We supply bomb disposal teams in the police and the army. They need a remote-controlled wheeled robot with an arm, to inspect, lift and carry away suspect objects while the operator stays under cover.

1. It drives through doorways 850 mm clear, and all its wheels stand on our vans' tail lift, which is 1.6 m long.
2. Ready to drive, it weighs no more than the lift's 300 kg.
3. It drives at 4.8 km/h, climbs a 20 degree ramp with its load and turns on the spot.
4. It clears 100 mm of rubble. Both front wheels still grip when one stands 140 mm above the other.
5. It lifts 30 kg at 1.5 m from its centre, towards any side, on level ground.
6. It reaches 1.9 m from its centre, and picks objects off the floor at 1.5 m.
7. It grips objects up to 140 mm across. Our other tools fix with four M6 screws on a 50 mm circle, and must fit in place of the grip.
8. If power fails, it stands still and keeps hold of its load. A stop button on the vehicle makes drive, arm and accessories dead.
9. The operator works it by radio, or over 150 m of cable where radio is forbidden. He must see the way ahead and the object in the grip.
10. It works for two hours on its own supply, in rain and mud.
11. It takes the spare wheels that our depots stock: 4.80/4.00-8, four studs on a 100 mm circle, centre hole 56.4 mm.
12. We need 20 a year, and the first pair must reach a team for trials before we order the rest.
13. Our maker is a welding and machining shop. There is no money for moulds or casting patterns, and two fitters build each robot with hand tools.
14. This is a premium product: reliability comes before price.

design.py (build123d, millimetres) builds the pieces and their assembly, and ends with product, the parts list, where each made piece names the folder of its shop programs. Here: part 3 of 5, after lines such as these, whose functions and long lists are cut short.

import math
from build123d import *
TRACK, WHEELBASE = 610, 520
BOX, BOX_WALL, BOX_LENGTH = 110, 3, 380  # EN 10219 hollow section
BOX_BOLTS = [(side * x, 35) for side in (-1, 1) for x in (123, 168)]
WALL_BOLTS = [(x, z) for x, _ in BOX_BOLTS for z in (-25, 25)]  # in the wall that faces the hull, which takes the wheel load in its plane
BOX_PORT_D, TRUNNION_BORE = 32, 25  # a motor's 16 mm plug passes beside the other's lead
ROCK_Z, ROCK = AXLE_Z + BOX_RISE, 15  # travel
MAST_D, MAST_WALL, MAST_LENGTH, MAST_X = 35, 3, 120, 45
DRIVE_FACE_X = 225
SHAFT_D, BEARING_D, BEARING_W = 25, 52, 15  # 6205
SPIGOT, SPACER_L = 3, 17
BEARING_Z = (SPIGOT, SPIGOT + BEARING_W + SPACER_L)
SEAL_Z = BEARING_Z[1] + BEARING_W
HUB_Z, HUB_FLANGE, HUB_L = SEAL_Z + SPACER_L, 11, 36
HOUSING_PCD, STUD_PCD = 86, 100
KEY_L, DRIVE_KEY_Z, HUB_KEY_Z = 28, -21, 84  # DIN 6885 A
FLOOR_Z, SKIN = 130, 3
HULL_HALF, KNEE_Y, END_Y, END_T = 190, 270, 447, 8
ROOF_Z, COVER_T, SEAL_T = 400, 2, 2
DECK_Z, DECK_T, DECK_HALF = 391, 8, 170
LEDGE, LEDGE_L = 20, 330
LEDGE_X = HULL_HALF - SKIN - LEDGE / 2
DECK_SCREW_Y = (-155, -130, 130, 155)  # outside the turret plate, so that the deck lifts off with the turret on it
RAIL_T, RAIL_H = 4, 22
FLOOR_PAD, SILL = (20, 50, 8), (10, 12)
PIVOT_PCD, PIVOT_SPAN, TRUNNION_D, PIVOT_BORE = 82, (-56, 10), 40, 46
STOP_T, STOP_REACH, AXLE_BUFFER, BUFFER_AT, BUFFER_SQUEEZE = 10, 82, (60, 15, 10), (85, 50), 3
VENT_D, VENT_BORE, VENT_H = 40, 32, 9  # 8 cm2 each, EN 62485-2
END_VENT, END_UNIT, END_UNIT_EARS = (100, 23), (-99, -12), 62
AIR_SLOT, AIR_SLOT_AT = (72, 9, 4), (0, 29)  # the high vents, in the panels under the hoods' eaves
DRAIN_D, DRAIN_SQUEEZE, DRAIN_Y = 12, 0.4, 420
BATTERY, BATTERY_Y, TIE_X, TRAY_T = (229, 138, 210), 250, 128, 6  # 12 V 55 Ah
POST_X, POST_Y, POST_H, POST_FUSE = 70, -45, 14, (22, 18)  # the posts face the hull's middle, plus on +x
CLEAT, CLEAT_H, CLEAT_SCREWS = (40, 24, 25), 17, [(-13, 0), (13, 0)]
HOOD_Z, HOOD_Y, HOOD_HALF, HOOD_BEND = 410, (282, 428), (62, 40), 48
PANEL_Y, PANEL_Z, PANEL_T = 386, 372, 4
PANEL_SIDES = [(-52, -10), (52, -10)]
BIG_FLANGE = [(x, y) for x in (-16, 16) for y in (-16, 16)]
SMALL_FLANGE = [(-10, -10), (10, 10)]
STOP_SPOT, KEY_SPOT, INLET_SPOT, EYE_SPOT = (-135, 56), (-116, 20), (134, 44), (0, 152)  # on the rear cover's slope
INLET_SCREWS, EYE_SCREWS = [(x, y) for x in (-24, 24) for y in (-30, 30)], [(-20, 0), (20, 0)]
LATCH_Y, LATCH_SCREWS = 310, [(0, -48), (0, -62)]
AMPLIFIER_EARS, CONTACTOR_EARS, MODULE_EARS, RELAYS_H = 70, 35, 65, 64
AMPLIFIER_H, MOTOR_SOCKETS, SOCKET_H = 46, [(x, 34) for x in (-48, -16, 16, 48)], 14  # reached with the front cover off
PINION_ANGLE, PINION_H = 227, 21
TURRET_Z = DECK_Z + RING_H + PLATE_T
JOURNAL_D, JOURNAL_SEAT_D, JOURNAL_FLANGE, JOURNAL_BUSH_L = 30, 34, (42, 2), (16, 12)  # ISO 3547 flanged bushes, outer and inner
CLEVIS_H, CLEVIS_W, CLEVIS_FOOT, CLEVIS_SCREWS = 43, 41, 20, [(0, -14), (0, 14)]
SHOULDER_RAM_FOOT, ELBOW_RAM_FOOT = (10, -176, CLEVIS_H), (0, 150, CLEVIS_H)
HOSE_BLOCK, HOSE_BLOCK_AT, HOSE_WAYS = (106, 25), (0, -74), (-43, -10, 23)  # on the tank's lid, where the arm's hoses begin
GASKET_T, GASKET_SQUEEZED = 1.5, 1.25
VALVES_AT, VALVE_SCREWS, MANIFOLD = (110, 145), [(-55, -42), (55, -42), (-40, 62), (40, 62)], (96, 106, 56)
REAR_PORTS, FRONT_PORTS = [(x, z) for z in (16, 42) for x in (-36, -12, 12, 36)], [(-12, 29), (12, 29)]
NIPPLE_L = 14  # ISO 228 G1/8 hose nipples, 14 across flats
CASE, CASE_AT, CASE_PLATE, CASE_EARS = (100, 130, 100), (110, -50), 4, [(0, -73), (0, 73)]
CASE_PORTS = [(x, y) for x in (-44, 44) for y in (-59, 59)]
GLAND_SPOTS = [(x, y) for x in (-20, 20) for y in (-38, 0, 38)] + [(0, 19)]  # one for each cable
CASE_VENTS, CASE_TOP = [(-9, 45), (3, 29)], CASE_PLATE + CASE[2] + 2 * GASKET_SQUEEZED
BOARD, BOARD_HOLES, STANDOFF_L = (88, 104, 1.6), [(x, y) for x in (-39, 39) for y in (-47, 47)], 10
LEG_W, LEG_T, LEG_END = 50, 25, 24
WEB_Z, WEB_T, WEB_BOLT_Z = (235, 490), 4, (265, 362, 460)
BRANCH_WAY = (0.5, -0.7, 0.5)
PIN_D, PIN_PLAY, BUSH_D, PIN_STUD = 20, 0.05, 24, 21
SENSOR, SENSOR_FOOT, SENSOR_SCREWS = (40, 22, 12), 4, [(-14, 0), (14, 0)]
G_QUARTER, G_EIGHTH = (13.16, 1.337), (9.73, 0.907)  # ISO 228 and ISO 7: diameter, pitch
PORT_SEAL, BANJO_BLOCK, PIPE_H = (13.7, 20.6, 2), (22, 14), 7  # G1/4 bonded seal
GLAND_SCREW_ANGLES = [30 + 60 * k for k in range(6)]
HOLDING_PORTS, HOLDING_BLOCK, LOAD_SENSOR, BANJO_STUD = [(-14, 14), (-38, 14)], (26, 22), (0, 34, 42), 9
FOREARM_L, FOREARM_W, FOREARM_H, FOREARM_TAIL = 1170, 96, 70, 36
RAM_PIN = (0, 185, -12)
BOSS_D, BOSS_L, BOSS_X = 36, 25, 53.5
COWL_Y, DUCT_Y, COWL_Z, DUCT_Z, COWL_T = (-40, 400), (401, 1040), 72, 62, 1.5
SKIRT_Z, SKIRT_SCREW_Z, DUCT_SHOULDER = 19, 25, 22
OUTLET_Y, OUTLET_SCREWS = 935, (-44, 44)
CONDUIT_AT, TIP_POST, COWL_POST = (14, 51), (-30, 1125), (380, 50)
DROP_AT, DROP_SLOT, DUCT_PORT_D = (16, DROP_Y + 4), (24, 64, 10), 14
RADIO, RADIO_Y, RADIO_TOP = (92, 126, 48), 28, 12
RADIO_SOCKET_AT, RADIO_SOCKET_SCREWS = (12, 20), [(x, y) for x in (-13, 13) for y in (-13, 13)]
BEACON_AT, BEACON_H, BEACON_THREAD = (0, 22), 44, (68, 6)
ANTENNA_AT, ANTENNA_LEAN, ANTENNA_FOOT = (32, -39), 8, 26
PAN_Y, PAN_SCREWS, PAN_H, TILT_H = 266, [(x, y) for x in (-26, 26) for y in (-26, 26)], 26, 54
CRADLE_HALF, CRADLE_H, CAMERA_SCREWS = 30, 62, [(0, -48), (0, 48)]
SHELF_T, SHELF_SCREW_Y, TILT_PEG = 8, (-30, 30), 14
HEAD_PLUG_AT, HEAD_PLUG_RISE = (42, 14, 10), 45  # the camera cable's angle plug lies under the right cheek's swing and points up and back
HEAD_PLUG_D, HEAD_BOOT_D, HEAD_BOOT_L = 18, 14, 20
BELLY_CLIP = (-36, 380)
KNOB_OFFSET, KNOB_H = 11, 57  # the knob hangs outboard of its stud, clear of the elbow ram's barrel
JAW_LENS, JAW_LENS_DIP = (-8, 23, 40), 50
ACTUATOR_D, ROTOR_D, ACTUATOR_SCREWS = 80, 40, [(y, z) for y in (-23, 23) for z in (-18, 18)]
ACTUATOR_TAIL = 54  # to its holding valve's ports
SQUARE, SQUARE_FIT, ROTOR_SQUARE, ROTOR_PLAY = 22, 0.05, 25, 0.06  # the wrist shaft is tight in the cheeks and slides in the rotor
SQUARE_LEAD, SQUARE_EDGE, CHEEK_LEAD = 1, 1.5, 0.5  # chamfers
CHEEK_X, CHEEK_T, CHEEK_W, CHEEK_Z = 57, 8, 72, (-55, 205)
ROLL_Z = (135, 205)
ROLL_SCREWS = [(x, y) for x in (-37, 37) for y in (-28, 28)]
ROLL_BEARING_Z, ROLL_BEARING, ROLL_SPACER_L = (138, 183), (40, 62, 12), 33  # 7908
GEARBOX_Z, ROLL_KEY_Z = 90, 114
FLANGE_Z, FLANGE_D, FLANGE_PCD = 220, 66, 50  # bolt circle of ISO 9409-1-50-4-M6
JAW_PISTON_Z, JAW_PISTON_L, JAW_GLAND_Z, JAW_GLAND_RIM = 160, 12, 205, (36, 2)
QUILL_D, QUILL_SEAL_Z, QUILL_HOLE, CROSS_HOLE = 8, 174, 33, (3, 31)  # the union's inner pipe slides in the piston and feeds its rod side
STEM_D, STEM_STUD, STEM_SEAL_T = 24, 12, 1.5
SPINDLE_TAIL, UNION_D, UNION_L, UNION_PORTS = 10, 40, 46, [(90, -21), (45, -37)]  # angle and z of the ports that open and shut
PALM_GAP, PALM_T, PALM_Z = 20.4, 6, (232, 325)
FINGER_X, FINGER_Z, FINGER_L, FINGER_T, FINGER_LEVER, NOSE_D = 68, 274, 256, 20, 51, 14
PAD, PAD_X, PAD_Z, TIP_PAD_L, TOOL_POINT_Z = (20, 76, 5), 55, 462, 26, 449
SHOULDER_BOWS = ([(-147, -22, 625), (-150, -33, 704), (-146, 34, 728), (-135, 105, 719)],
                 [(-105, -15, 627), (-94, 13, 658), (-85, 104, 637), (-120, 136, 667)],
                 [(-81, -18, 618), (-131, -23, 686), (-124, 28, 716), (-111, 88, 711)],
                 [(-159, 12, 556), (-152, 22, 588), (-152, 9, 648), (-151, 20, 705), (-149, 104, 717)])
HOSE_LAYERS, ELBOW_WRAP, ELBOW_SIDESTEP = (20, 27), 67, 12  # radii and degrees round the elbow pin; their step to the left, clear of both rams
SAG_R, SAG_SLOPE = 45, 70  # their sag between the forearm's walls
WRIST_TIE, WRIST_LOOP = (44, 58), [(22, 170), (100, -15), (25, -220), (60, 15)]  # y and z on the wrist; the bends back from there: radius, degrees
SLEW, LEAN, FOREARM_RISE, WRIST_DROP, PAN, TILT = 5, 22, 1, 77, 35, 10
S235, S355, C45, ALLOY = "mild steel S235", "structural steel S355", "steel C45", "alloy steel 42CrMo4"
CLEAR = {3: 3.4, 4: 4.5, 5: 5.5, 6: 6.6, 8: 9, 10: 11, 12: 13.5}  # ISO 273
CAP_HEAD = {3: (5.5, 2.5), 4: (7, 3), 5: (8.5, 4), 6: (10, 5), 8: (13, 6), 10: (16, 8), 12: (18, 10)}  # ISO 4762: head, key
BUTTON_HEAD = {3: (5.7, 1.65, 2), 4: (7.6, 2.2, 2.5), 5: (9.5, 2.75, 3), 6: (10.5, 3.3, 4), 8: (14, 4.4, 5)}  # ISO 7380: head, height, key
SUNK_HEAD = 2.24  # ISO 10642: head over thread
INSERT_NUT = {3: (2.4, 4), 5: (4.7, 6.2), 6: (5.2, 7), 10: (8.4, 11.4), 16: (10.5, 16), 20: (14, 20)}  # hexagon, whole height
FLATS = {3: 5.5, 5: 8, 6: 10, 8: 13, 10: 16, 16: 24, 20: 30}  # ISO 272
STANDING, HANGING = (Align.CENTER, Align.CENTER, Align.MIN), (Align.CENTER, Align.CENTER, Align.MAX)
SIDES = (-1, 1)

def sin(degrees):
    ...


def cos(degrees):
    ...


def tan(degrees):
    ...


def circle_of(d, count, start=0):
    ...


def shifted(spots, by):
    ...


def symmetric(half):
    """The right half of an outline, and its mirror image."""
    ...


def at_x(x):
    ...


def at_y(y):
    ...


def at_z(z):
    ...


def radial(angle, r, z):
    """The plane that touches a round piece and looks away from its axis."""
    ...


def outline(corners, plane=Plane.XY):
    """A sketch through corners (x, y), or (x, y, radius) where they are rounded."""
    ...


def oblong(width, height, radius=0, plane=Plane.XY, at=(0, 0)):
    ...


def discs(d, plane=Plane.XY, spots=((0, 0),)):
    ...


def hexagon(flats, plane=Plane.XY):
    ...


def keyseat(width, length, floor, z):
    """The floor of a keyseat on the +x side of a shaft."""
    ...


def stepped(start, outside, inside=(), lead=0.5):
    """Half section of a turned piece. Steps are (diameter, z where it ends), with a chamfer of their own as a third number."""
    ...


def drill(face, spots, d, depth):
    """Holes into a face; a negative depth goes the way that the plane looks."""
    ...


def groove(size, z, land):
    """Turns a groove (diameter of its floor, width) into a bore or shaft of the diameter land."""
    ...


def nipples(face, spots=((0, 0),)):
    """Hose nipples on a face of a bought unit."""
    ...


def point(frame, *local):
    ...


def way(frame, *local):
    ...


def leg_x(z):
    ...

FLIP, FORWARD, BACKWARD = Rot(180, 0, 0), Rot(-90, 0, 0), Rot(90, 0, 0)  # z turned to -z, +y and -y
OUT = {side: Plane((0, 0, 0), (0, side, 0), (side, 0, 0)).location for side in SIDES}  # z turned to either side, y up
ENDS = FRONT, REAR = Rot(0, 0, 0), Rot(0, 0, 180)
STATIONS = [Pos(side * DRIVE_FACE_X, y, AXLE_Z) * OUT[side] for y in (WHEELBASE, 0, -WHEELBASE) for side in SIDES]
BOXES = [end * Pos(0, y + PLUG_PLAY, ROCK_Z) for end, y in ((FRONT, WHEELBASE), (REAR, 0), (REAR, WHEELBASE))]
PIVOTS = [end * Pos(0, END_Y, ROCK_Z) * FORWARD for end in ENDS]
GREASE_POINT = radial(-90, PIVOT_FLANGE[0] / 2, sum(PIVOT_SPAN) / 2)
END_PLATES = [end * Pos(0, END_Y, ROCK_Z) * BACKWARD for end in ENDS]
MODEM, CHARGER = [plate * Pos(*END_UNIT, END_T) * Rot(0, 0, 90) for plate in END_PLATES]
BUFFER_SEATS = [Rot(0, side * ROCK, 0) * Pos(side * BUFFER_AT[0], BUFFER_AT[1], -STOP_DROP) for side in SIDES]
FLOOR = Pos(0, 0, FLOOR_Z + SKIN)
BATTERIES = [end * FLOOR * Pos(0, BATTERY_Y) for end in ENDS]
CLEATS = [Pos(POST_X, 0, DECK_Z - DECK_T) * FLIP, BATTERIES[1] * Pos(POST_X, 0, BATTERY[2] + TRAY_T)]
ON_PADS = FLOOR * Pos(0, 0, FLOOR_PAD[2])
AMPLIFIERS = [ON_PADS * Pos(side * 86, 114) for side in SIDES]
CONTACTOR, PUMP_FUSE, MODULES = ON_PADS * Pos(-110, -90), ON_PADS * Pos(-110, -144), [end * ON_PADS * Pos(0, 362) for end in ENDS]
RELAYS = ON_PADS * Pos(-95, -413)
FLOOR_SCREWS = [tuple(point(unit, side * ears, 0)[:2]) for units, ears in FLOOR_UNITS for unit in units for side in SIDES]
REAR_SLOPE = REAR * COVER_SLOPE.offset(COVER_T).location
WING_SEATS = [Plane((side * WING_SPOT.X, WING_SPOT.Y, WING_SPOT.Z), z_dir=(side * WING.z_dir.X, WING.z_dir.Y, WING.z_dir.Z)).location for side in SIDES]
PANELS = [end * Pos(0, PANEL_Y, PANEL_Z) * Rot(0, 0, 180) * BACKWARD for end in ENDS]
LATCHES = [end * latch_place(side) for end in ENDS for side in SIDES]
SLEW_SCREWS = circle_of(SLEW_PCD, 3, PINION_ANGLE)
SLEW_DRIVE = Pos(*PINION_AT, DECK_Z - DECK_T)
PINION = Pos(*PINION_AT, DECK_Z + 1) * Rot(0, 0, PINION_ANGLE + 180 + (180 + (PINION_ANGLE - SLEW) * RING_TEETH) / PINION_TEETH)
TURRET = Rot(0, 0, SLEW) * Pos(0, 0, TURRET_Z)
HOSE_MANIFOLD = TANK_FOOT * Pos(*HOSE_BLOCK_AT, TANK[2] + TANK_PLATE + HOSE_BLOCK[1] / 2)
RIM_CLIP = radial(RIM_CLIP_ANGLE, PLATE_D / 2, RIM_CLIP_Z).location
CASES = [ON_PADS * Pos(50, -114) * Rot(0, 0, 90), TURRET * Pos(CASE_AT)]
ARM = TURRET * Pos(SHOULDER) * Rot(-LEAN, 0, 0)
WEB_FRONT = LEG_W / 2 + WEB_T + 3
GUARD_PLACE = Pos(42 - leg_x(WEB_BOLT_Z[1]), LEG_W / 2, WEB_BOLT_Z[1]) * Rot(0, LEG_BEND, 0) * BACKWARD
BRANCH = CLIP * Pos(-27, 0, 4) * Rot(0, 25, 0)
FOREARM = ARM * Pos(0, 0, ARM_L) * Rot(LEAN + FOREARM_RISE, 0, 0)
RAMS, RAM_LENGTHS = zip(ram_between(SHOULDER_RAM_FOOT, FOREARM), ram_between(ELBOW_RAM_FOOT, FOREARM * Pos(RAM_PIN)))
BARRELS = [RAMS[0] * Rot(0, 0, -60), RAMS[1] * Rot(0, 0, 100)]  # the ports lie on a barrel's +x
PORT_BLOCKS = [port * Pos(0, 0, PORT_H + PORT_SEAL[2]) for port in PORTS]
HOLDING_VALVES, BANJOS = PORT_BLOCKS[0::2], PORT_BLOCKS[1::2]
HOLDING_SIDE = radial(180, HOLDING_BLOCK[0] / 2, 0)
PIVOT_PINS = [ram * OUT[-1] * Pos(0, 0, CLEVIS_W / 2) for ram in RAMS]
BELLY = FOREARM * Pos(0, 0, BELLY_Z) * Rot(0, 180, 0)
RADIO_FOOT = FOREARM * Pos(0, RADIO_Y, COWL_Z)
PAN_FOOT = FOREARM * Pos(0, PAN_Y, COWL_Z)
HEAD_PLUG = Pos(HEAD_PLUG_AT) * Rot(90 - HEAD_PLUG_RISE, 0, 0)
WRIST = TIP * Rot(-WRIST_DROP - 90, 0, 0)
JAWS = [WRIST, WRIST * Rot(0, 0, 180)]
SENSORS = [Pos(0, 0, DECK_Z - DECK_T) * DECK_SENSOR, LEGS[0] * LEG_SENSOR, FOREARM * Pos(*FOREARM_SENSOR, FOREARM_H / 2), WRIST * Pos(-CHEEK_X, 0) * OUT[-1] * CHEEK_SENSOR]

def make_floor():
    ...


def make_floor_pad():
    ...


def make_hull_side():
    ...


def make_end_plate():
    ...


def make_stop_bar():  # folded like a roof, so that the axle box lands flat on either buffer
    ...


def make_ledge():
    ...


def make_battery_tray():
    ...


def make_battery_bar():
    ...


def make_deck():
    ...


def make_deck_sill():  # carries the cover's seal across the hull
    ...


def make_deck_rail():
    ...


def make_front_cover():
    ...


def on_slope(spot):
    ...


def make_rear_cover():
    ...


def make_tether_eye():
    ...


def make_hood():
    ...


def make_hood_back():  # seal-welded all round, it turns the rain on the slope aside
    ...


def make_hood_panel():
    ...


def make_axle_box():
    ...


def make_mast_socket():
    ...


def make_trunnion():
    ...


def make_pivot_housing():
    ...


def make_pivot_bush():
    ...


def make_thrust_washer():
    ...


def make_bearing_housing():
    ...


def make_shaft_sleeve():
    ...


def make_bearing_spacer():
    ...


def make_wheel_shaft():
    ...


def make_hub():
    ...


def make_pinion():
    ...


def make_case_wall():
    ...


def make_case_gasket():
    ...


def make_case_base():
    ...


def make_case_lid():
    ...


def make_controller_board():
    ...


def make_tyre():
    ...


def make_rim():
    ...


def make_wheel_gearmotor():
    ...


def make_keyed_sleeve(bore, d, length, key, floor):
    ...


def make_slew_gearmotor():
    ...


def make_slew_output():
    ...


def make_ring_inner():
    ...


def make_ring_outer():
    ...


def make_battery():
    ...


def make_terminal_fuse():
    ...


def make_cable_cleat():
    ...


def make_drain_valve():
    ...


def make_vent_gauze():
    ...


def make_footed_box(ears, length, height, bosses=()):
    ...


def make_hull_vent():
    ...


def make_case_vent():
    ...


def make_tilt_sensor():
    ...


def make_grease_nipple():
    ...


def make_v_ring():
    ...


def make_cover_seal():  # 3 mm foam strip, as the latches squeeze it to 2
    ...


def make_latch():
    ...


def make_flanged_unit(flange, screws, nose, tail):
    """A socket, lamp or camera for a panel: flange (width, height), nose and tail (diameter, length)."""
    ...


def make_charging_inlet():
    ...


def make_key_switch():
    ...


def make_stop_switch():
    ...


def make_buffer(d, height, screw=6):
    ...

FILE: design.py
def make_conduit_branch():
    with BuildPart() as branch:
        with BuildLine(Plane.YZ):
            FilletPolyline((-14, 0), (28, 0), (28 + 110 * cos(45), 110 * sin(45)), radius=30)
        with BuildSketch(at_y(-14)):
            Circle(12)
        sweep()
        trunk = Plane((0, 28, 0), (1, 0, 0), (0, 1, 1))
        for start in (26, 96):
            extrude(discs(31, trunk.offset(start)), 14)
        extrude(discs(30, Plane(trunk.offset(66).origin, z_dir=BRANCH_WAY)), 50)
    return branch.part


def make_conduit_gland():
    with BuildPart() as gland:
        revolve(stepped(-9, [(20, 0), (33, 14, 2), (29, 30, 2)], [(15, 4), (22, 30)]), Axis.Z)
    return gland.part


def make_radio():
    with BuildPart() as radio:
        extrude(oblong(62, 66, 4), 20)
        drill(Plane.XY, circle_of(44, 2), 4, -11)
    return radio.part


def make_beacon_base():
    with BuildPart() as base:
        revolve(outline([(0, -RADIO_TOP), (8, -RADIO_TOP), (8, 0), (40, 0), (40, 22), (37, 26), (37, BEACON_H), (0, BEACON_H)], Plane.XZ), Axis.Z)
        extrude(discs(BEACON_THREAD[0], at_z(BEACON_H)), BEACON_THREAD[1])
        for angle in range(15, 360, 90):
            extrude(oblong(9, 14, 2, radial(angle, 34, 34)), 6, mode=Mode.SUBTRACT)
    return base.part


def make_beacon_lens():
    with BuildPart() as lens:
        revolve(outline([(0, 0), (37, 0), (36, 36, 12), (0, 38)], Plane.XZ), Axis.Z)
        drill(Plane.XY, [(0, 0)], BEACON_THREAD[0], -BEACON_THREAD[1] - 3)
    return lens.part


def make_antenna_socket():
    with BuildPart() as socket:
        revolve(stepped(-RADIO_TOP, [(12, 0), (19, ANTENNA_FOOT), (16, ANTENNA_FOOT + 9)]), Axis.Z)
        extrude(hexagon(22), 7)
    return socket.part

def make_antenna():
    whip = Plane((0, 0, 14), (1, 0, 0), (0, sin(ANTENNA_LEAN), cos(ANTENNA_LEAN)))
    with BuildPart() as antenna:
        revolve(stepped(0, [(29, 20, 4)]), Axis.Z)
        extrude(discs(18, whip), 75)
        extrude(discs(15, whip), 455)
        fillet(antenna.edges().sort_by(Axis.Z)[-1], 3)
        drill(Plane.XY, [(0, 0)], 16, -11)
    return antenna.part


def make_pan_base():
    with BuildPart() as base:
        revolve(stepped(0, [(88, 12, 2), (60, PAN_H - 6, 2)]), Axis.Z)
        drill(at_z(PAN_H - 6), [(0, 0)], 36.1, 16)
        drill(Plane.XY, PAN_SCREWS, 4, -10.5)
    return base.part


def make_pan_head():
    with BuildPart() as head:
        extrude(discs(36), -22)
        extrude(outline([(-46, 0, 4), (30, 0, 4), (30, TILT_H + 26, 20), (-46, TILT_H + 26, 6)], Plane.YZ), CRADLE_HALF - 3, both=True)
        extrude(discs(36, Plane.YZ, [(-58, TILT_H + 8)]), 24, both=True)  # tilt motor
        extrude(oblong(36, 26, 3, at_y(-46), (0, 26)), 28)  # blanking plug
        extrude(discs(HEAD_PLUG_D, Plane.YZ, [HEAD_PLUG_AT[1:]]), HEAD_PLUG_AT[0] + HEAD_PLUG_D / 2)  # angle plug
        extrude(discs(HEAD_BOOT_D, Plane(HEAD_PLUG)), HEAD_BOOT_L)
        extrude(discs(6, Plane.YZ, [(-38, 30), (22, 30), (-40, TILT_H + 20)]), CRADLE_HALF - 1.5, both=True)  # screw heads
        drill(at_x(CRADLE_HALF), [(0, TILT_H)], 38.1, 2 * CRADLE_HALF)
    return head.part


def make_tilt_shaft():
    with BuildPart() as shaft:
        extrude(discs(38, Plane.YZ), CRADLE_HALF, both=True)
        for side in SIDES:
            drill(at_x(side * CRADLE_HALF), [(0, 0)], 8, side * 18)
            drill(at_x(side * CRADLE_HALF), [(0, TILT_PEG)], 4, side * 11)
    return shaft.part


def make_zoom_camera():
    with BuildPart() as camera:
        extrude(oblong(56, 64, 3, at_y(62), (0, 32)), 120)
        extrude(discs(22, at_y(-58), [(0, 32)]), 30)  # plug
        extrude(discs(10, at_y(-58), [(-10, 54), (-10, 10)]), 10)
        extrude(discs(5, at_y(-58), [(x, z) for x in (-22, 22) for z in (6, 58)]), 1.5)  # screw heads
        with BuildSketch(at_y(-46)):  # seam of the rear cap
            with Locations((0, 32)):
                Rectangle(60, 68)
                RectangleRounded(54.4, 62.4, 2.2, mode=Mode.SUBTRACT)
        extrude(amount=1, mode=Mode.SUBTRACT)
        drill(at_y(62), [(0, 32)], 42, -4)  # window
        drill(Plane.XY, CAMERA_SCREWS, 4, -11)
    return camera.part


def make_jaw_camera():
    with BuildPart() as camera:
        extrude(oblong(70, 24, 3), 5)
        extrude(oblong(20, 24, 3), 12)
        extrude(oblong(42, 38, 6, at_y(35), (0, 31)), 70)
        window = Plane(JAW_LENS, (1, 0, 0), (0, cos(JAW_LENS_DIP), sin(JAW_LENS_DIP)))  # looks down at the jaws
        split(bisect_by=window, keep=Keep.BOTTOM)
        drill(window, [(0, 0)], 20, 2)
        drill(at_z(5), circle_of(56, 2), CLEAR[5], 5)
    return camera.part


def make_outlet_box():
    with BuildPart() as box:
        extrude(oblong(104, 44, 3, at=(0, 16)), 34)
        extrude(discs(13, at_y(-6), [(x, 20) for x in (-28, 0, 28)]), 24)
        drill(at_z(34), [(x, 0) for x in OUTLET_SCREWS], CLEAR[3], 34)
    return box.part


def make_accessory_holder():
    with BuildPart() as holder:
        extrude(oblong(70, 24, 3), 5)
        extrude(oblong(20, 24, 3), 14)
        extrude(discs(10, at_y(60), [(0, 13)]), 130)
        extrude(discs(24, at_y(72), [(0, 13)]), 24)
        drill(at_z(5), circle_of(56, 2), CLEAR[5], 5)
    return holder.part


def make_star_knob():
    post, grip = 20, 18
    with BuildPart() as knob:
        revolve(stepped(-8, [(6, 0), (9, post + 2)]), Axis.Z)
        extrude(oblong(20, 30, 2, at_z(post), (KNOB_OFFSET - 4, 0)), 9)  # clamp block
        with Locations((KNOB_OFFSET, 0, KNOB_H)):
            Cylinder(5, KNOB_H - post, align=HANGING)
            Cylinder(14, grip, align=HANGING)
        chamfer(knob.edges().group_by(Axis.Z)[-1], 3)
        drill(at_z(KNOB_H), shifted(circle_of(32, 6), (KNOB_OFFSET, 0)), 9, grip)
    return knob.part


def make_eye_bolt():
    with BuildPart() as bolt:
        revolve(stepped(-8, [(6, 0), (18, 6)]), Axis.Z)
        with Locations(Pos(0, 0, 18) * Rot(0, 90, 0)):
            Torus(12, 3)
    return bolt.part


def make_wrist_actuator():
    half = FOREARM_W / 2 - SKIN
    with BuildPart() as case:
        extrude(discs(ACTUATOR_D, Plane.YZ), half, both=True)
        extrude(oblong(50, 24, 3, at_y(-ACTUATOR_TAIL), (0, 8)), -28)  # holding valve
        nipples(at_y(-ACTUATOR_TAIL), [(-14, 8), (10, 8)])
        drill(at_x(half), [(0, 0)], ROTOR_D + 0.1, 2 * half)
        for side in SIDES:
            drill(at_x(side * half), ACTUATOR_SCREWS, 6, side * 12)
    return case.part


def make_wrist_rotor():
    with BuildPart() as rotor:
        with BuildSketch(Plane.YZ):
            Circle(ROTOR_D / 2)
            RectangleRounded(ROTOR_SQUARE, ROTOR_SQUARE, 1, mode=Mode.SUBTRACT)
        extrude(amount=FOREARM_W / 2 - SKIN - 0.2, both=True)
        chamfer([edge for face in rotor.faces().filter_by(Axis.X) for edge in face.inner_wires()[0].edges()], SQUARE_LEAD)
    return rotor.part


def make_roll_gearmotor():
    length = ROLL_Z[0] - GEARBOX_Z
    can = Plane((-48, 62, 4), z_dir=(14, 14, 66))
    with BuildPart() as unit:
        extrude(oblong(90, CHEEK_W, 6), length)
        extrude(oblong(84, 34, 8, at=(-8, 50)), length - 4)
        extrude(discs(46, can), 92)  # motor
        extrude(discs(32, can), -8)  # encoder
        extrude(discs(ROLL_BEARING[1] - 0.1, at_z(length)), 3)
        drill(at_z(length + 3), [(0, 0)], 56, 3)
        drill(at_z(length), [(0, 0)], 45.1, length)
        drill(at_z(length), ROLL_SCREWS, CLEAR[5], length)
        drill(Plane.XY, circle_of(68, 2), 4, -10)
    return unit.part


def make_union_body():  # its seals between the galleries are left undrawn
    with BuildPart() as body:
        revolve(stepped(-UNION_L, [(UNION_D, -13), (56, 0)], [(STEM_D + 0.1, 0, 0)]), Axis.Z)
        extrude(oblong(78, 14, 4), -3)
        drill(Plane.XY, [(0, 0)], 50, SPINDLE_TAIL + 1)
        drill(Plane.XY, circle_of(68, 2), CLEAR[4], 3)
        for angle, z in UNION_PORTS:
            port = radial(angle, UNION_D / 2, z)
            nipples(port)
            groove((STEM_D + 7, 4), z, STEM_D)
            drill(port.offset(NIPPLE_L), [(0, 0)], 3.5, NIPPLE_L + 7)
    return body.part


def make_union_stem():
    shoulder, seal = -SPINDLE_TAIL - STEM_SEAL_T, QUILL_SEAL_Z - GEARBOX_Z
    with BuildPart() as stem:
        revolve(stepped(-UNION_L, [(STEM_D, shoulder), (16, STEM_STUD - SPINDLE_TAIL), (6, seal - 3), (QUILL_D - 0.1, seal + 3)]), Axis.Z)
        groove((5.5, 2), seal, QUILL_D)
        extrude(hexagon(8, at_z(-UNION_L)), 5, mode=Mode.SUBTRACT)  # for the key that tightens it
        for (angle, z), offset, end in zip(UNION_PORTS, (5, 0), (STEM_STUD - SPINDLE_TAIL, seal + 3)):
            drill(at_z(end), circle_of(2 * offset, 1, angle), 3, end - z + 1.5)
            drill(radial(angle, STEM_D / 2, z), [(0, 0)], 2.8, STEM_D / 2 - offset)
    return stem.part


def make_check_valve():
    with BuildPart() as valve:
        revolve(stepped(-9, [(10, 0), (46, 34, 3), (8, 37)]), Axis.Z)
    return valve.part


def make_tool_cradle():
    with BuildPart() as cradle:
        extrude(outline(symmetric([(28, 380), (66, 410), (66, 515), (28, 545)]), Plane.XZ), 24, both=True)
        revolve(stepped(330, [(56, 600, 4)]), Axis.Z)
        for side in SIDES:
            extrude(oblong(40, FINGER_T + 2, plane=at_z(370), at=(side * (PAD_X + 20.4), 0)), 180, mode=Mode.SUBTRACT)
    return cradle.part


def make_tool_probe():
    with BuildPart() as probe:
        revolve(stepped(600, [(72, 645, 3), (38, 865)]), Axis.Z)
    return probe.part


def make_tool_cap():
    with BuildPart() as cap:
        revolve(outline([(0, 865), (20, 865), (19, 890), (15, 892), (13, 920, 6), (0, 920)], Plane.XZ), Axis.Z)
    return cap.part


# Standard parts


def make_tube(bore, d, length):
    with BuildPart() as tube:
        with BuildSketch():
            Circle(d / 2)
            Circle(bore / 2, mode=Mode.SUBTRACT)
        extrude(amount=length)
    return tube.part


def make_flanged_bush(length):
    d, t = JOURNAL_FLANGE
    with BuildPart() as bush:
        revolve(stepped(-t, [(d, 0, 0), (JOURNAL_SEAT_D, length - t)], [(JOURNAL_D, length - t)]), Axis.Z)
    return bush.part


def make_rod(d, length):
    with BuildPart() as rod:
        revolve(stepped(min(length, 0), [(d, max(length, 0))]), Axis.Z)
    return rod.part


def make_cap_screw(d, length):
    head, key = CAP_HEAD[d]
    with BuildPart() as screw:
        revolve(outline([(0, -length), (d / 2, -length), (d / 2, 0), (head / 2, 0), (head / 2, 0.9 * d), (head / 2 - 0.1 * d, d), (0, d)], Plane.XZ), Axis.Z)
        extrude(hexagon(key, at_z(d)), -0.55 * d, mode=Mode.SUBTRACT)
    return screw.part


def make_button_screw(d, length):
    head, height, key = BUTTON_HEAD[d]
    with BuildPart() as screw:
        with BuildSketch(Plane.XZ):
            with BuildLine():
                Polyline((0.2 * head, height), (0, height), (0, -length), (d / 2, -length), (d / 2, 0), (head / 2, 0), (head / 2, 0.15 * height))
                ThreePointArc((head / 2, 0.15 * height), (0.37 * head, 0.68 * height), (0.2 * head, height))
            make_face()
        revolve(axis=Axis.Z)
        extrude(hexagon(key, at_z(height)), -0.6 * height, mode=Mode.SUBTRACT)
    return screw.part


def make_sunk_screw(d, length):
    head = SUNK_HEAD * d
    with BuildPart() as screw:
        revolve(outline([(0, -length), (d / 2, -length), (d / 2, (d - head) / 2), (head / 2, 0), (0, 0)], Plane.XZ), Axis.Z)
        extrude(hexagon(BUTTON_HEAD[d][2]), -0.44 * d, mode=Mode.SUBTRACT)
    return screw.part


def make_bolt(d, length):
    with BuildPart() as bolt:
        extrude(hexagon(FLATS[d]), {8: 5.3, 10: 6.4}[d])
        extrude(discs(d), -length)
    return bolt.part


def make_nut(d, height, flats=None):
    with BuildPart() as nut:
        extrude(hexagon(flats or FLATS[d]), height)
        Hole(d / 2)
    return nut.part


def make_insert_nut(d):
    body, height = INSERT_NUT[d]
    with BuildPart() as nut:
        extrude(hexagon(FLATS[d]), body)
        revolve(stepped(0, [(0.95 * FLATS[d], height, 0.1 * height)]), Axis.Z)
        Hole(d / 2)
    return nut.part


def make_dome_nut():
    with BuildPart() as nut:
        extrude(hexagon(FLATS[8]), 6.4)
        revolve(outline([(0, 0), (6.15, 0), (6.15, 16, 6), (0, 16)], Plane.XZ), Axis.Z)
        drill(Plane.XY, [(0, 0)], 8, -9.6)
    return nut.part


def make_locknut(thread, d, height):
    with BuildPart() as nut:
        add(make_tube(thread, d, height))
        with PolarLocations(d / 2, 4):
            Box(4, 5, height, align=STANDING, mode=Mode.SUBTRACT)
    return nut.part


def make_key(width, height, length):
    with BuildPart() as key:
        extrude(keyseat(width, length, 0, 0), height)
    return key.part


def make_square_key(width, length):
    with BuildPart() as key:
        extrude(oblong(width, length, plane=Plane.YZ), width)
    return key.part


def make_o_ring(bore, cord):
    with BuildPart() as ring:
        Torus((bore + cord) / 2, cord / 2)
    return ring.part


def make_e_clip():
    with BuildPart() as clip:
        add(make_tube(10, 20, 1.2))
        extrude(oblong(10, 8.5, at=(6, 0)), 1.2, mode=Mode.SUBTRACT)
    return clip.part


def make_grommet(hole, wall):
    with BuildPart() as grommet:
        revolve(stepped(-2, [(hole + 3, 0), (hole, wall), (hole + 3, wall + 2)], [(hole - 6, wall + 2)]), Axis.Z)
    return grommet.part


def make_slot_grommet():
    width, length, radius = DROP_SLOT
    with BuildPart() as grommet:
        for z in (-2, SKIN):
            extrude(oblong(width + 3, length + 3, radius + 1.5, at_z(z)), 2)
        extrude(oblong(width, length, radius), SKIN)
        extrude(oblong(width - 5, length - 5, radius - 2.5, at_z(-2)), SKIN + 4, mode=Mode.SUBTRACT)
    return grommet.part


def make_gland():
    with BuildPart() as gland:
        revolve(outline([(0, -8), (8, -8), (8, 0), (7.6, 0), (7.6, 5.5), (10.6, 5.5), (10.6, 19), (7.6, 25), (0, 25)], Plane.XZ), Axis.Z)
        extrude(hexagon(19), 3.5)
        Hole(5)
    return gland.part


# Words of the product's list

GREEN, BLACK, SLATE = "#4b5a3c paint", "#16181c paint", "#2c3645 paint"
UP, DOWN, LEFT, RIGHT, AHEAD, BEHIND = (0, 0, 1), (0, 0, -1), (-1, 0, 0), (1, 0, 0), (0, 1, 0), (0, -1, 0)
WHEELS = [f"{axle} {side} wheel" for axle in ("front", "middle", "rear") for side in ("left", "right")]
CARRIERS = ["front axle", "front axle", "hull", "hull", "rear axle", "rear axle"]


def spread(frames, spots=((0, 0),), z=0, turn=Location()):
    """The places of a pattern in each of several frames."""
    return [frame * Pos(x, y, z) * turn for frame in frames for x, y in spots]


def sideways(frame, spots, x, sides=SIDES):
    """The places of a pattern (y, z) on the left and the right face, looking outward."""
    return [frame * Pos(side * x, y, z) * OUT[side] for side in sides for y, z in spots]


def placed(piece, places):
    return [place * piece for place in places]


def made(material, finish, *names, **more):
    return {name: {"folder": name.lower().replace(" ", "_"), "material": material, "finish": finish, **more} for name in names}


def bought(kind, *names, **more):
    return {name: {"bought": kind, **more} for name in names}


def thread(male, d, pitch, start, end):
    return {"male": male, "d": d, "pitch": pitch, "from": list(start), "to": list(end)}


def stud(d, pitch, start, end):
    return [thread(True, d, pitch, (0, 0, start), (0, 0, end))]


def tapped(d, pitch, start, end, spots=((0, 0),)):
    return [thread(False, d, pitch, (*spot, start), (*spot, end)) for spot in spots]


def banjo_bolt(name, block):
    length = block + 2 * PORT_SEAL[2] + BANJO_STUD
    return bought(f"hollow banjo bolt G1/4 x {length}", name, material=C45, finish="zinc steel", threads=stud(*G_QUARTER, -block, -length))


def copies(name, count=1, batch=0):
    """The copies of a piece that belong to one of several equal batches."""
    return [f"{name}-{batch * count + k + 1}" for k in range(count)]


def kit(counts, batch=0):
    return [copy for name, count in counts.items() for copy in copies(name, count, batch)]


def one_each(*names, batch=0):
    return [f"{name}-{batch + 1}" for name in names]


def joined(first, others, how):
    return [[other, first, how] for other in others]


def put(what, frame=FRONT, side=UP, travel=60):
    return {"put": [what] if isinstance(what, str) else what, "from": way(frame, *side), "travel": travel}


def opened(*rings):
    return {"put": list(rings), "in_place": "opened"}


def from_both_sides(name, count, frame, travel=40, first=0):
    return [put(copies(name, count, first + k), frame, side, travel) for k, side in enumerate((LEFT, RIGHT))]


def group(name, first, *steps):
    return {"group": name, "steps": [{"put": [first] if isinstance(first, str) else first}, *steps]}


def joint(name, on, moves, frame, axis, span=None, kind="hinge", **more):
    return {"name": name, "type": kind, "on": on, "moves": moves, "at": point(frame, 0, 0, 0), "axis": way(frame, *axis), **({"range": list(span)} if span else {}), **more}


def drive(name, fixed, moving, rated, peak, speed):
    return {"joint": name, "by": [fixed, moving], "rated": rated, "peak": peak, "speed": speed, "brake": True}


def stops_of(runs):
    return [(body, Vector(point(frame, *spot))) for body, frame, spots in runs for spot in spots]


def looped(d, *runs, finish="black rubber"):
    """A cable or hose that hangs in a curve through runs (body, frame, points)."""
    stops = stops_of(runs)
    legs = [b - a for (_, a), (_, b) in zip(stops, stops[1:])]
    ways = [legs[0], *[a / a.length**2 + b / b.length**2 for a, b in zip(legs, legs[1:])], legs[-1]]
    return {"d": d, "finish": finish, "through": [[body, list(spot), list(along.normalized())] for (body, spot), along in zip(stops, ways)]}


def laid(d, *runs, finish="black rubber"):
    """A cable or hose that is laid straight from corner to corner, with bends of four diameters' radius."""
    stops, through = stops_of(runs), []
    legs = [b - a for (_, a), (_, b) in zip(stops, stops[1:])]
    setbacks = [0, *[4 * d * tan(a.get_angle(b) / 2) for a, b in zip(legs, legs[1:])], 0]
    for k, leg in enumerate(legs):
        along, share = leg.normalized(), leg.length / max(setbacks[k] + setbacks[k + 1], leg.length)
        through.append([stops[k][0], list(stops[k][1] + along * setbacks[k] * share), list(along)])
        if leg.length > setbacks[k] + setbacks[k + 1] + 0.5:
            through.append([stops[k + 1][0], list(stops[k + 1][1] - along * setbacks[k + 1]), list(along)])
    return {"d": d, "finish": finish, "through": through}


def spliced(first, second):
    """One cable or hose that is laid for a part of its way and hangs for the rest."""
    return {**first, "through": first["through"] + second["through"]}


def along_bends(start, heading, bends):
    """Points from start along bends (radius, degrees) that follow each other in a plane across x; heading counts from y toward z."""
    (x, y, z), spots = start, [start]
    for radius, angle in bends:
        steps = math.ceil(abs(angle) / 25)
        turn = angle / steps
        chord = 2 * radius * sin(abs(turn) / 2)
        for _ in range(steps):
            y, z, heading = y + chord * cos(heading + turn / 2), z + chord * sin(heading + turn / 2), heading + turn
            spots.append((x, y, z))
    return spots


def in_hull(*spots):
    return "hull", FRONT, spots


def on_turret(*spots, body="turret"):
    """Points that turn with the turret, with their heights above the floor."""
    return body, Rot(0, 0, SLEW), spots


def on_forearm(*spots):
    return "forearm", FOREARM, spots


def from_board(box, gland, *heights):
    """Up from a controller board through one of its box's glands."""
    return ("hull", "turret")[box], CASES[box], [(*GLAND_SPOTS[gland], z) for z in (STANDOFF_L + BOARD[2], *heights)]


def from_socket(side, k, height):
    """Up from an amplifier's socket; they are counted from the hull's middle."""
    x, y = MOTOR_SOCKETS[k]
    return "hull", AMPLIFIERS[side > 0], [(side * x, y, z) for z in (AMPLIFIER_H + SOCKET_H, height - ON_PADS.position.Z)]


def motor_leads(side):
    def through_trunnion(axle, end):
        return in_hull((side * 152, end * 334, ROCK_Z), (side * 7, end * 334, ROCK_Z)), (axle, FRONT, [(side * 7, end * (WHEELBASE - 11), ROCK_Z)])

    return [laid(8, from_socket(side, 3, 236), in_hull((side * 152, 200, 236)), *through_trunnion("front axle", 1)),
            laid(8, from_socket(side, 0, 240), in_hull((side * 7, 85, ROCK_Z), (side * 7, 11, ROCK_Z))),
            laid(8, from_socket(side, 2, 296), in_hull((side * 152, 85, 296), (side * 152, -75, 296), (side * 152, -165, ROCK_Z)), *through_trunnion("rear axle", -1))]


def from_valves(port, *spots):
    """Back from a rear port of the valve bank, as far as the first of the spots that follow."""
    x, z = REAR_PORTS[port]
    return on_turret(*[(VALVES_AT[0] + x, y, TURRET_Z + z) for y in (VALVES_AT[1] - MANIFOLD[1] / 2 - NIPPLE_L, spots[0][1])], *spots)


def under_the_rams(port, y, k):
    """From the valve bank across the turret's plate, under the rams' swing, up beside the tank and over its lid into the hose manifold."""
    x, lane = HOSE_WAYS[k], 95 - 8 * k
    return laid(6, from_valves(port, (-34, y, 483)), ("turret", HOSE_MANIFOLD, [(62, lane, 16), (x, lane - 28, 0), (x, HOSE_BLOCK[1] / 2 + NIPPLE_L, 0)]))


def from_manifold(k):
    """Back from the hose manifold, and up."""
    x, y = HOSE_WAYS[k], -HOSE_BLOCK[1] / 2 - NIPPLE_L
    return "turret", HOSE_MANIFOLD, [(x, y, 0), *[(x, y - 2 - 30 * sin(angle), 30 - 30 * cos(angle)) for angle in (0, 45)]]


def shoulder_bow(k):
    """A free bow between the legs, which the shoulder draws out as it leans forward."""
    return on_turret(*SHOULDER_BOWS[k][:-2]), on_turret(*SHOULDER_BOWS[k][-2:], body="lower arm")


def to_junction(k, *spots):
    """Along the lower arm, over the top of the web from its front, and down into the junction."""
    x, along = 56 + 4.5 * k, 55 + 5 * k
    return (("lower arm", ARM, [*spots, (x, WEB_FRONT, 455), (x, WEB_FRONT + 6, 505), (x, 8, 505), (x + 2, 8, 455)]),
            ("lower arm", BRANCH, [(0, 28 + along * cos(45) + 8.5, along * sin(45) - 8.5)]))


def into_ram(k, port):
    return ("shoulder barrel", "elbow barrel")[k], HOLDING_VALVES[k] * HOLDING_SIDE.location, [(*HOLDING_PORTS[port], NIPPLE_L + z) for z in (8, 0)]


def up_the_arm(x, radius):
    """A hose's way through the guard, over the elbow pin, through a sag that the elbow draws up as it folds, over the ram pin and along the forearm."""
    lane, above = x - ELBOW_SIDESTEP, radius - HOSE_LAYERS[0]
    bends = [(radius, -ELBOW_WRAP), (SAG_R + above, -SAG_SLOPE), (SAG_R - above, 2 * SAG_SLOPE), (SAG_R + above, -SAG_SLOPE)]
    return (("lower arm", ARM * GUARD_PLACE, [(x + 9, y, radius - 4) for y in (-90, -50, 50, 90)]), ("lower arm", ARM, [(lane - 6, 4 - radius, 550), (lane, -radius, 620)]),
            on_forearm(*along_bends((lane, -radius * sin(ELBOW_WRAP), radius * cos(ELBOW_WRAP)), ELBOW_WRAP, bends), (lane, 200, radius), *[(x, y, radius) for y in (600, 900, 970, 1000)]))


def round_the_wrist(x):
    """A slack loop, beside the jaw camera's view, from the forearm's open tip to a tie near the wrist axis; the rising wrist draws it round the actuator."""
    tie, *loop = along_bends((x, *WRIST_TIE), -90, WRIST_LOOP)
    return on_forearm((x, 1070, 16), (x, 1102, -25)), ("forearm", WRIST, loop[::-1]), ("wrist", WRIST, [tie, (x, WRIST_TIE[0], 76)])


def wheel_drive_steps(k):
    station, n = STATIONS[k], k + 1
    bearings = [one_each("Wheel bearing inner", "Wheel bearing outer", batch=2 * k + j) for j in range(2)]
    return [
        group(f"cartridge {n}", f"Bearing housing-{n}",
              put(bearings[1], station, DOWN), put([f"Bearing spacer-{n}", f"Shaft sleeve-{2 * k + 1}"], station, DOWN), put(bearings[0], station, DOWN),
              put(f"Wheel shaft-{n}", station, DOWN, 140), put(f"Drive key-{n}", station, RIGHT), put(f"Wheel seal-{n}", station, UP, 90),
              put(f"Shaft sleeve-{2 * n}", station, UP, 90), put(f"Hub key-{n}", station, RIGHT)),
        group(f"drive {n}", one_each("Wheel gearmotor", "Wheel gearmotor output", batch=k),
              put(f"@cartridge {n}", station), put(copies("Housing screw", 4, k), station, UP, 80), put(f"Hub-{n}", station, UP, 80),
              put(f"Hub washer-{n}", station), put(f"Hub nut-{n}", station), put(copies("Wheel stud", 4, k), station)),
    ]


def ram_steps(k):
    ram, barrel, n = RAMS[k], BARRELS[k], k + 1
    return [
        group(f"piston {n}", f"Piston-{n}", opened(f"Piston seal-{n}", f"Guide ring-{n}")),
        group(f"gland {n}", f"Ram gland-{n}", opened(f"Gland seal-{n}", f"Rod seal-{n}"), put(f"Rod wiper-{n}", ram)),
        group(f"rod {n}", f"Ram rod-{n}", put(f"@piston {n}", ram, DOWN)),
        group(f"pipework {n}", f"Holding valve-{n}", put(f"Feed pipe-{n}", ram), put(f"Banjo-{n}", ram)),
        group(f"ram {n}", f"Ram barrel-{n}",
              put(f"Ram cap-{n}", ram, DOWN), put(copies("Port boss", 2, k), barrel, RIGHT), put(f"Foot bush-{n}", ram, RIGHT),
              put(f"@rod {n}", ram, UP, 420), put(f"@gland {n}", ram, UP, 400),
              *[put(screw, barrel * Rot(0, 0, angle), RIGHT, 20) for angle, screw in zip(GLAND_SCREW_ANGLES, copies("Gland screw", 6, k))],
              put(f"Rod nut-{n}", ram), put(f"Rod eye-{n}", ram), put(f"Eye bush-{n}", ram, RIGHT), put(copies("Port seal", 2, k), barrel, RIGHT),
              put(f"@pipework {n}", barrel, RIGHT), put(copies("Bolt seal", 2, k), barrel, RIGHT), put(one_each("Valve bolt", "Banjo bolt", batch=k), barrel, RIGHT)),
    ]


def case_steps(k):
    return group(f"control box {k + 1}", f"Case base-{k + 1}",
                 put(copies("Standoff", 4, k), side=DOWN), put(f"Controller board-{k + 1}"), put(copies("Board screw", 4, k)), put(f"Case gasket-{2 * k + 1}"), put(f"Case wall-{k + 1}"),
                 put(copies("Case base screw", 4, k), side=DOWN), put(copies("Case vent", 2, k), CASES[k], BEHIND), put(f"Case gasket-{2 * k + 2}"), put(f"Case lid-{k + 1}"),
                 put(copies("Lid screw", 4, k)), put(copies("Case gland", len(GLAND_SPOTS), k)))


def cover_steps(k, cover, centre, pair, *more):
    end, panel = ENDS[k], PANELS[k]
    return group(cover.lower(), f"{cover}-1",
                 put(one_each("Hood panel", "Hood back", batch=k), end), put(f"Hood-{k + 1}", end, UP, 120), put(f"Cover seal-{k + 1}", end, DOWN, 140),
                 {"put": [f"Vent gauze-{k + 1}"], "path": [way(end, 0, -40, 0), [0, 0, -130]]},
                 put([f"{centre}-1", *copies(pair, 2)], panel, UP, 100), put(copies("Panel screw", 8, k), panel, UP, 80),
                 *[put(f"Hood {part}-{2 * k + j + 1}", end * seat, side, 12) for j, seat in enumerate(WING_SEATS) for part, side in (("screw", UP), ("nut", DOWN))], *more)


def axle_steps(k):
    def lowered(name, count, j, out, high):
        return {"put": copies(name, count, 2 * k + j), "path": [way(BOXES[k], *out), way(BOXES[k], -30 * SIDES[j], 0, 0), [0, 0, high]]}

    return [put(f"@drive {2 * k + 1}", side=LEFT, travel=220), put(f"@drive {2 * k + 2}", side=RIGHT, travel=220),
            *[lowered(name, 2, j, (0, 0, 30), 130) for name in ("Drive washer", "Drive bolt") for j in range(2)],
            *[lowered(name, 4, j, (0, -30, 0), 220) for name in ("Wall washer", "Wall bolt") for j in range(2)]]


if __name__ == "__main__":
    wheels = spread(STATIONS, z=TRACK / 2 - DRIVE_FACE_X)
    chevrons = (FLIP, FRONT, FLIP, FRONT, FRONT, FLIP)  # the rear tyres run the other way round
    boxes_top, deck_foot = spread(BOXES, z=BOX / 2), Pos(0, 0, DECK_Z - DECK_T)
    boxes_wall = spread(BOXES, [(0, -BOX / 2)], turn=BACKWARD)
    vents = spread(END_PLATES, [END_VENT], turn=FLIP)
    stop_bars = [end * Pos(0, END_Y, ROCK_Z) for end in ENDS]
    clevises = [TURRET * Pos(foot[:2]) for foot in (SHOULDER_RAM_FOOT, ELBOW_RAM_FOOT)]
    case_walls, lids = spread(CASES, z=CASE_PLATE + GASKET_SQUEEZED), spread(CASES, z=CASE_TOP)
    web_bolts = [ARM * Pos(side * leg_x(z), 0, z) for side in SIDES for z in WEB_BOLT_Z]
    pin_ends = [*spread(PIVOT_PINS, z=-CLEVIS_W, turn=FLIP), *sideways(FOREARM, [RAM_PIN[1:]], BOSS_X + 0.2, [1])]
    cheeks = sideways(WRIST, [(0, 0)], CHEEK_X)
    palm_faces = [jaw * Pos(0, -PALM_GAP / 2) * BACKWARD for jaw in JAWS]
    finger_pins = [WRIST * Pos(side * FINGER_X, PALM_GAP / 2 + PALM_T, FINGER_Z) * FORWARD for side in (1, -1)]
    gearbox, tool_flange = WRIST * Pos(0, 0, GEARBOX_Z), WRIST * Pos(0, 0, FLANGE_Z)
    jaw_piston, jaw_gland = WRIST * Pos(0, 0, JAW_PISTON_Z), WRIST * Pos(0, 0, JAW_GLAND_Z)
    union_ports = [gearbox * radial(angle, UNION_D / 2 + NIPPLE_L, z).location for angle, z in UNION_PORTS]
    stop_switch, key_switch, inlet, tether_eye = (REAR_SLOPE * Pos(on_slope(spot)) for spot in (STOP_SPOT, KEY_SPOT, INLET_SPOT, EYE_SPOT))
    wing_seats = [end * seat for end in ENDS for seat in WING_SEATS]
    radio_socket, = sideways(RADIO_FOOT, [RADIO_SOCKET_AT], RADIO[0] / 2, [-1])
    conduit_gland = FOREARM * Pos(CONDUIT_AT[0], COWL_Y[0], CONDUIT_AT[1]) * BACKWARD
    panel_screws = BIG_FLANGE + [spot for side in PANEL_SIDES for spot in shifted(SMALL_FLANGE, side)]
    under_cowl = [*spread([RADIO_FOOT], shifted(circle_of(44, 2), (0, 14)), -COWL_T, FLIP), *spread([PAN_FOOT], PAN_SCREWS, -COWL_T, FLIP)]
    block_tops = [block * Pos(0, 0, height) for block, (_, height) in zip(PORT_BLOCKS, 2 * (HOLDING_BLOCK, BANJO_BLOCK))]
    hose_clips = [TURRET * RIM_CLIP, BELLY * Pos(-BELLY_CLIP[0], BELLY_CLIP[1])]
    outlet_screws = [(OUTLET_Y + y, SKIRT_SCREW_Z) for y in OUTLET_SCREWS]
    weld_nut_m5, weld_nut_m6 = make_nut(5, 4, 10), make_nut(6, 5, 11)
    bush, button_m4 = make_tube(PIN_D, BUSH_D, LEG_T), make_button_screw(4, 10)

    assembly = Compound(children=[
        Pos(0, 0, FLOOR_Z) * make_floor(),  # Floor-1
        *placed(make_drain_valve(), spread(ENDS, [(0, DRAIN_Y)], FLOOR_Z)),  # Drain valve
        *placed(make_hull_side(), ENDS),  # Hull side
        *placed(make_end_plate(), [end * Pos(0, END_Y, ROCK_Z) * BACKWARD for end in ENDS]),  # End plate
        *placed(make_stop_bar(), stop_bars),  # Stop bar
        *placed(make_buffer(*AXLE_BUFFER), [bar * seat for bar in stop_bars for seat in BUFFER_SEATS]),  # Axle buffer

        *placed(make_ledge(), [end * Pos(LEDGE_X, 0, DECK_Z - DECK_T - LEDGE / 2) for end in ENDS]),  # Ledge
        *placed(make_battery_tray(), BATTERIES),  # Battery tray
        *placed(make_battery(), BATTERIES),  # Battery
        *placed(make_rod(6, -230), spread(BATTERIES, circle_of(2 * TIE_X, 2), 230.5)),  # Battery tie
        *placed(make_battery_bar(), spread(BATTERIES, z=BATTERY[2])),  # Battery bar
        *placed(make_insert_nut(6), spread(BATTERIES, circle_of(2 * TIE_X, 2), BATTERY[2] + TRAY_T)),  # Battery nut
        *placed(make_terminal_fuse(), spread(BATTERIES, [(POST_X, POST_Y)], BATTERY[2] + POST_H)),  # Terminal fuse
        *placed(make_cable_cleat(), CLEATS),  # Cable cleat
        *placed(make_cap_screw(5, 30), spread(CLEATS, CLEAT_SCREWS, CLEAT[2])),  # Cleat screw
        *placed(make_footed_box(AMPLIFIER_EARS, 96, AMPLIFIER_H, MOTOR_SOCKETS), AMPLIFIERS),  # Drive amplifier
        CONTACTOR * make_footed_box(CONTACTOR_EARS, 56, 72),  # Contactor-1
        MODULES[0] * make_footed_box(MODULE_EARS, 56, 30),  # Converter-1
        MODULES[1] * make_footed_box(MODULE_EARS, 50, 30, [(44, 0)]),  # Fuse block-1
        PUMP_FUSE * make_footed_box(CONTACTOR_EARS, 30, 26),  # Pump fuse-1
        RELAYS * make_footed_box(CONTACTOR_EARS, 44, RELAYS_H),  # Relay box-1
        MODEM * make_footed_box(END_UNIT_EARS, 60, 26),  # Line modem-1
        CHARGER * make_footed_box(END_UNIT_EARS, 80, 44),  # Tether charger-1
        *placed(make_cap_screw(6, 12), spread([MODEM, CHARGER], circle_of(2 * END_UNIT_EARS, 2), 5)),  # End screw
        *placed(make_hull_vent(), vents),  # Hull vent
        *placed(make_nut(VENT_D, 5, 46), spread(vents, z=-END_T, turn=FLIP)),  # Vent nut
        *placed(make_tilt_sensor(), SENSORS),  # Tilt sensor
        *placed(make_button_screw(4, 8), spread(SENSORS[2:3], SENSOR_SCREWS, SENSOR_FOOT)),  # Short sensor screw
        *placed(make_button_screw(4, 12), spread([*SENSORS[:2], SENSORS[3]], SENSOR_SCREWS, SENSOR_FOOT)),  # Sensor screw
        *placed(make_floor_pad(), spread([FLOOR], FLOOR_SCREWS + [point(CASES[0], *ear)[:2] for ear in CASE_EARS])),  # Floor pad
        *placed(make_cap_screw(6, 12), spread([ON_PADS], FLOOR_SCREWS, 5)),  # Floor screw
        *placed(make_cap_screw(6, 10), spread(CASES[:1], CASE_EARS, CASE_PLATE)),  # Hull box screw
        *placed(make_case_base(), CASES),  # Case base
        *placed(make_tube(3, 4.2, STANDOFF_L), spread(CASES, BOARD_HOLES)),  # Standoff
        *placed(make_controller_board(), spread(CASES, z=STANDOFF_L)),  # Controller board
        *placed(make_button_screw(3, 6), spread(CASES, BOARD_HOLES, STANDOFF_L + BOARD[2])),  # Board screw
        *placed(make_case_wall(), case_walls),  # Case wall
        *placed(make_case_gasket(), [case * Pos(0, 0, z) for case in CASES for z in (CASE_PLATE, CASE_TOP - GASKET_SQUEEZED)]),  # Case gasket
        *placed(make_case_vent(), spread(spread(case_walls, [(0, -CASE[1] / 2)], turn=BACKWARD), CASE_VENTS)),  # Case vent
        *placed(make_sunk_screw(4, 12), spread(CASES, CASE_PORTS, 0, FLIP)),  # Case base screw
        *placed(make_case_lid(), lids),  # Case lid
        *placed(make_button_screw(4, 12), spread(lids, CASE_PORTS, CASE_PLATE)),  # Lid screw
        *placed(make_gland(), spread(lids, GLAND_SPOTS, CASE_PLATE)),  # Case gland
        deck_foot * make_deck(),  # Deck-1
        *placed(make_deck_sill(), spread(ENDS, [(0, DECK_HALF + SILL[0] / 2)], ROOF_Z - COVER_T - SEAL_T - SILL[1] / 2)),  # Deck sill
        *placed(make_deck_rail(), sideways(FRONT, [(0, DECK_Z)], HULL_HALF - RAIL_T)),  # Deck rail
        *placed(make_cap_screw(8, 20), spread(ENDS, [(LEDGE_X, y) for y in DECK_SCREW_Y], DECK_Z)),  # Deck screw
        FRONT * make_front_cover(),  # Front cover-1
        REAR * make_rear_cover(),  # Rear cover-1
        *placed(make_hood(), ENDS),  # Hood
        *placed(make_hood_panel(), PANELS),  # Hood panel
        *placed(make_hood_back(), spread(PANELS, z=HOOD_Y[0] + PANEL_T - PANEL_Y)),  # Hood back
        *placed(make_vent_gauze(), spread(PANELS, [AIR_SLOT_AT], -PANEL_T)),  # Vent gauze
        *placed(make_cover_seal(), ENDS),  # Cover seal
        *placed(make_latch(), LATCHES),  # Latch
        *placed(make_button_screw(3, 8), spread(LATCHES, LATCH_SCREWS, 4)),  # Latch screw
        PANELS[0] * make_flanged_unit((42, 42), BIG_FLANGE, (34, 20), (28, 40)),  # Driving camera-1
        *placed(make_flanged_unit((28, 28), SMALL_FLANGE, (21, 12), (16, 16)), spread(PANELS[:1], PANEL_SIDES)),  # Lamp
        PANELS[1] * make_flanged_unit((42, 42), BIG_FLANGE, (32, 22), (28, 20)),  # Tether socket-1
        *placed(make_flanged_unit((28, 28), SMALL_FLANGE, (18, 14), (16, 16)), spread(PANELS[1:], PANEL_SIDES)),  # Accessory socket
        *placed(make_button_screw(3, 8), spread(PANELS, panel_screws, 3)),  # Panel screw
        inlet * make_charging_inlet(),  # Charging inlet-1
        *placed(make_button_screw(3, 10), spread([inlet], INLET_SCREWS, 3)),  # Inlet screw
        *placed(make_insert_nut(3), spread([inlet], INLET_SCREWS, -COVER_T, FLIP)),  # Inlet nut
        tether_eye * make_tether_eye(),  # Tether eye-1
        *placed(make_button_screw(3, 10), spread([tether_eye], EYE_SCREWS, COVER_T)),  # Tether eye screw
        *placed(make_insert_nut(3), spread([tether_eye], EYE_SCREWS, -COVER_T, FLIP)),  # Tether eye nut
        *placed(make_button_screw(3, 8), wing_seats),  # Hood screw
        *placed(make_insert_nut(3), spread(wing_seats, z=-COVER_T, turn=FLIP)),  # Hood nut
        stop_switch * make_stop_switch(),  # Stop switch-1
        key_switch * make_key_switch(),  # Key switch-1
        *placed(make_nut(22, 5, 27), spread([stop_switch, key_switch], z=-COVER_T, turn=FLIP)),  # Switch nut

        *placed(make_axle_box(), BOXES),  # Axle box
        BOXES[2] * Pos(-MAST_X, (BOX + MAST_D) / 2, -MAST_LENGTH / 2) * make_mast_socket(),  # Mast socket-1
        BOXES[1] * Pos(0, -BOX / 2) * FORWARD * make_grommet(BOX_PORT_D, BOX_WALL),  # Box grommet-1
        *placed(make_trunnion(), PIVOTS),  # Trunnion
        *placed(make_pivot_housing(), PIVOTS),  # Pivot housing
        *placed(make_pivot_bush(), [pivot * Pos(0, 0, z) * turn for pivot in PIVOTS for z, turn in zip(PIVOT_SPAN, (FLIP, FRONT))]),  # Pivot bush
        *placed(make_v_ring(), spread(PIVOTS, z=PIVOT_SPAN[1])),  # Pivot seal
        *placed(make_grease_nipple(), [pivot * GREASE_POINT.location for pivot in PIVOTS]),  # Grease nipple
        *placed(make_button_screw(8, 20), spread(PIVOTS, circle_of(PIVOT_PCD, 4, 45))),  # Pivot screw
        *placed(make_thrust_washer(), spread(PIVOTS, z=PIVOT_SPAN[0] - 6.2)),  # Thrust washer
        *placed(make_locknut(35, 52, 8), spread(PIVOTS, z=PIVOT_SPAN[0] - 14.2)),  # Trunnion nut
        *placed(make_wheel_gearmotor(), STATIONS),  # Wheel gearmotor
        *placed(make_keyed_sleeve(20, 35.9, 43.5, 6, 12.8), spread(STATIONS, z=-44.9)),  # Wheel gearmotor output
        *placed(make_tube(10.5, 20, 2), spread(boxes_top, BOX_BOLTS)),  # Drive washer
        *placed(make_bolt(10, 20), spread(boxes_top, BOX_BOLTS, 2)),  # Drive bolt
        *placed(make_tube(8.4, 16, 1.6), spread(boxes_wall, WALL_BOLTS)),  # Wall washer
        *placed(make_bolt(8, 16), spread(boxes_wall, WALL_BOLTS, 1.6)),  # Wall bolt
        *placed(make_bearing_housing(), STATIONS),  # Bearing housing
        *placed(make_cap_screw(8, 20), spread(STATIONS, circle_of(HOUSING_PCD, 4, 45), 8)),  # Housing screw
        *placed(make_tube(SHAFT_D, 33.6, BEARING_W), [station * Pos(0, 0, z) for station in STATIONS for z in BEARING_Z]),  # Wheel bearing inner
        *placed(make_tube(33.8, BEARING_D, BEARING_W), [station * Pos(0, 0, z) for station in STATIONS for z in BEARING_Z]),  # Wheel bearing outer
        *placed(make_bearing_spacer(), spread(STATIONS, z=SPIGOT + BEARING_W)),  # Bearing spacer
        *placed(make_shaft_sleeve(), [station * Pos(0, 0, z + BEARING_W) for station in STATIONS for z in BEARING_Z]),  # Shaft sleeve
        *placed(make_tube(32, 45, 7), spread(STATIONS, z=SEAL_Z + 1.5)),  # Wheel seal
        *placed(make_wheel_shaft(), STATIONS),  # Wheel shaft
        *placed(make_key(6, 6, KEY_L), spread(STATIONS, [(6.5, 0)], DRIVE_KEY_Z)),  # Drive key
        *placed(make_key(8, 7, KEY_L), spread(STATIONS, [(8.5, 0)], HUB_KEY_Z)),  # Hub key
        *placed(make_hub(), spread(STATIONS, z=HUB_Z)),  # Hub
        *placed(make_tube(21, 37, 3), spread(STATIONS, z=HUB_Z + HUB_L)),  # Hub washer
        *placed(make_insert_nut(20), spread(STATIONS, z=HUB_Z + HUB_L + 3)),  # Hub nut
        *placed(make_rod(10, -30), spread(STATIONS, circle_of(STUD_PCD, 4, 45), HUB_Z + 30)),  # Wheel stud
        *placed(make_insert_nut(10), spread(wheels, circle_of(STUD_PCD, 4, 45), 2)),  # Wheel nut
        *placed(make_rim(), wheels),  # Rim
        *placed(make_tyre(), [wheel * turn for wheel, turn in zip(wheels, chevrons)]),  # Tyre

        SLEW_DRIVE * make_slew_gearmotor(),  # Slew gearmotor-1
        PINION * make_slew_output(),  # Slew gearmotor output-1
        *placed(make_sunk_screw(6, 20), spread([SLEW_DRIVE], SLEW_SCREWS, DECK_T)),  # Slew screw
        PINION * make_pinion(),  # Pinion-1
        PINION * Pos(5.5, 0, 8.5) * make_square_key(6, 16),  # Pinion key-1
        PINION * Pos(0, 0, PINION_H - 4) * make_tube(8.4, 24, 2),  # Pinion washer-1
        PINION * Pos(0, 0, PINION_H - 2) * make_button_screw(8, 16),  # Pinion screw-1
        Pos(0, 0, DECK_Z) * make_ring_inner(),  # Slewing ring inner-1
        TURRET * Pos(0, 0, DECK_Z - TURRET_Z) * make_ring_outer(),  # Slewing ring outer-1
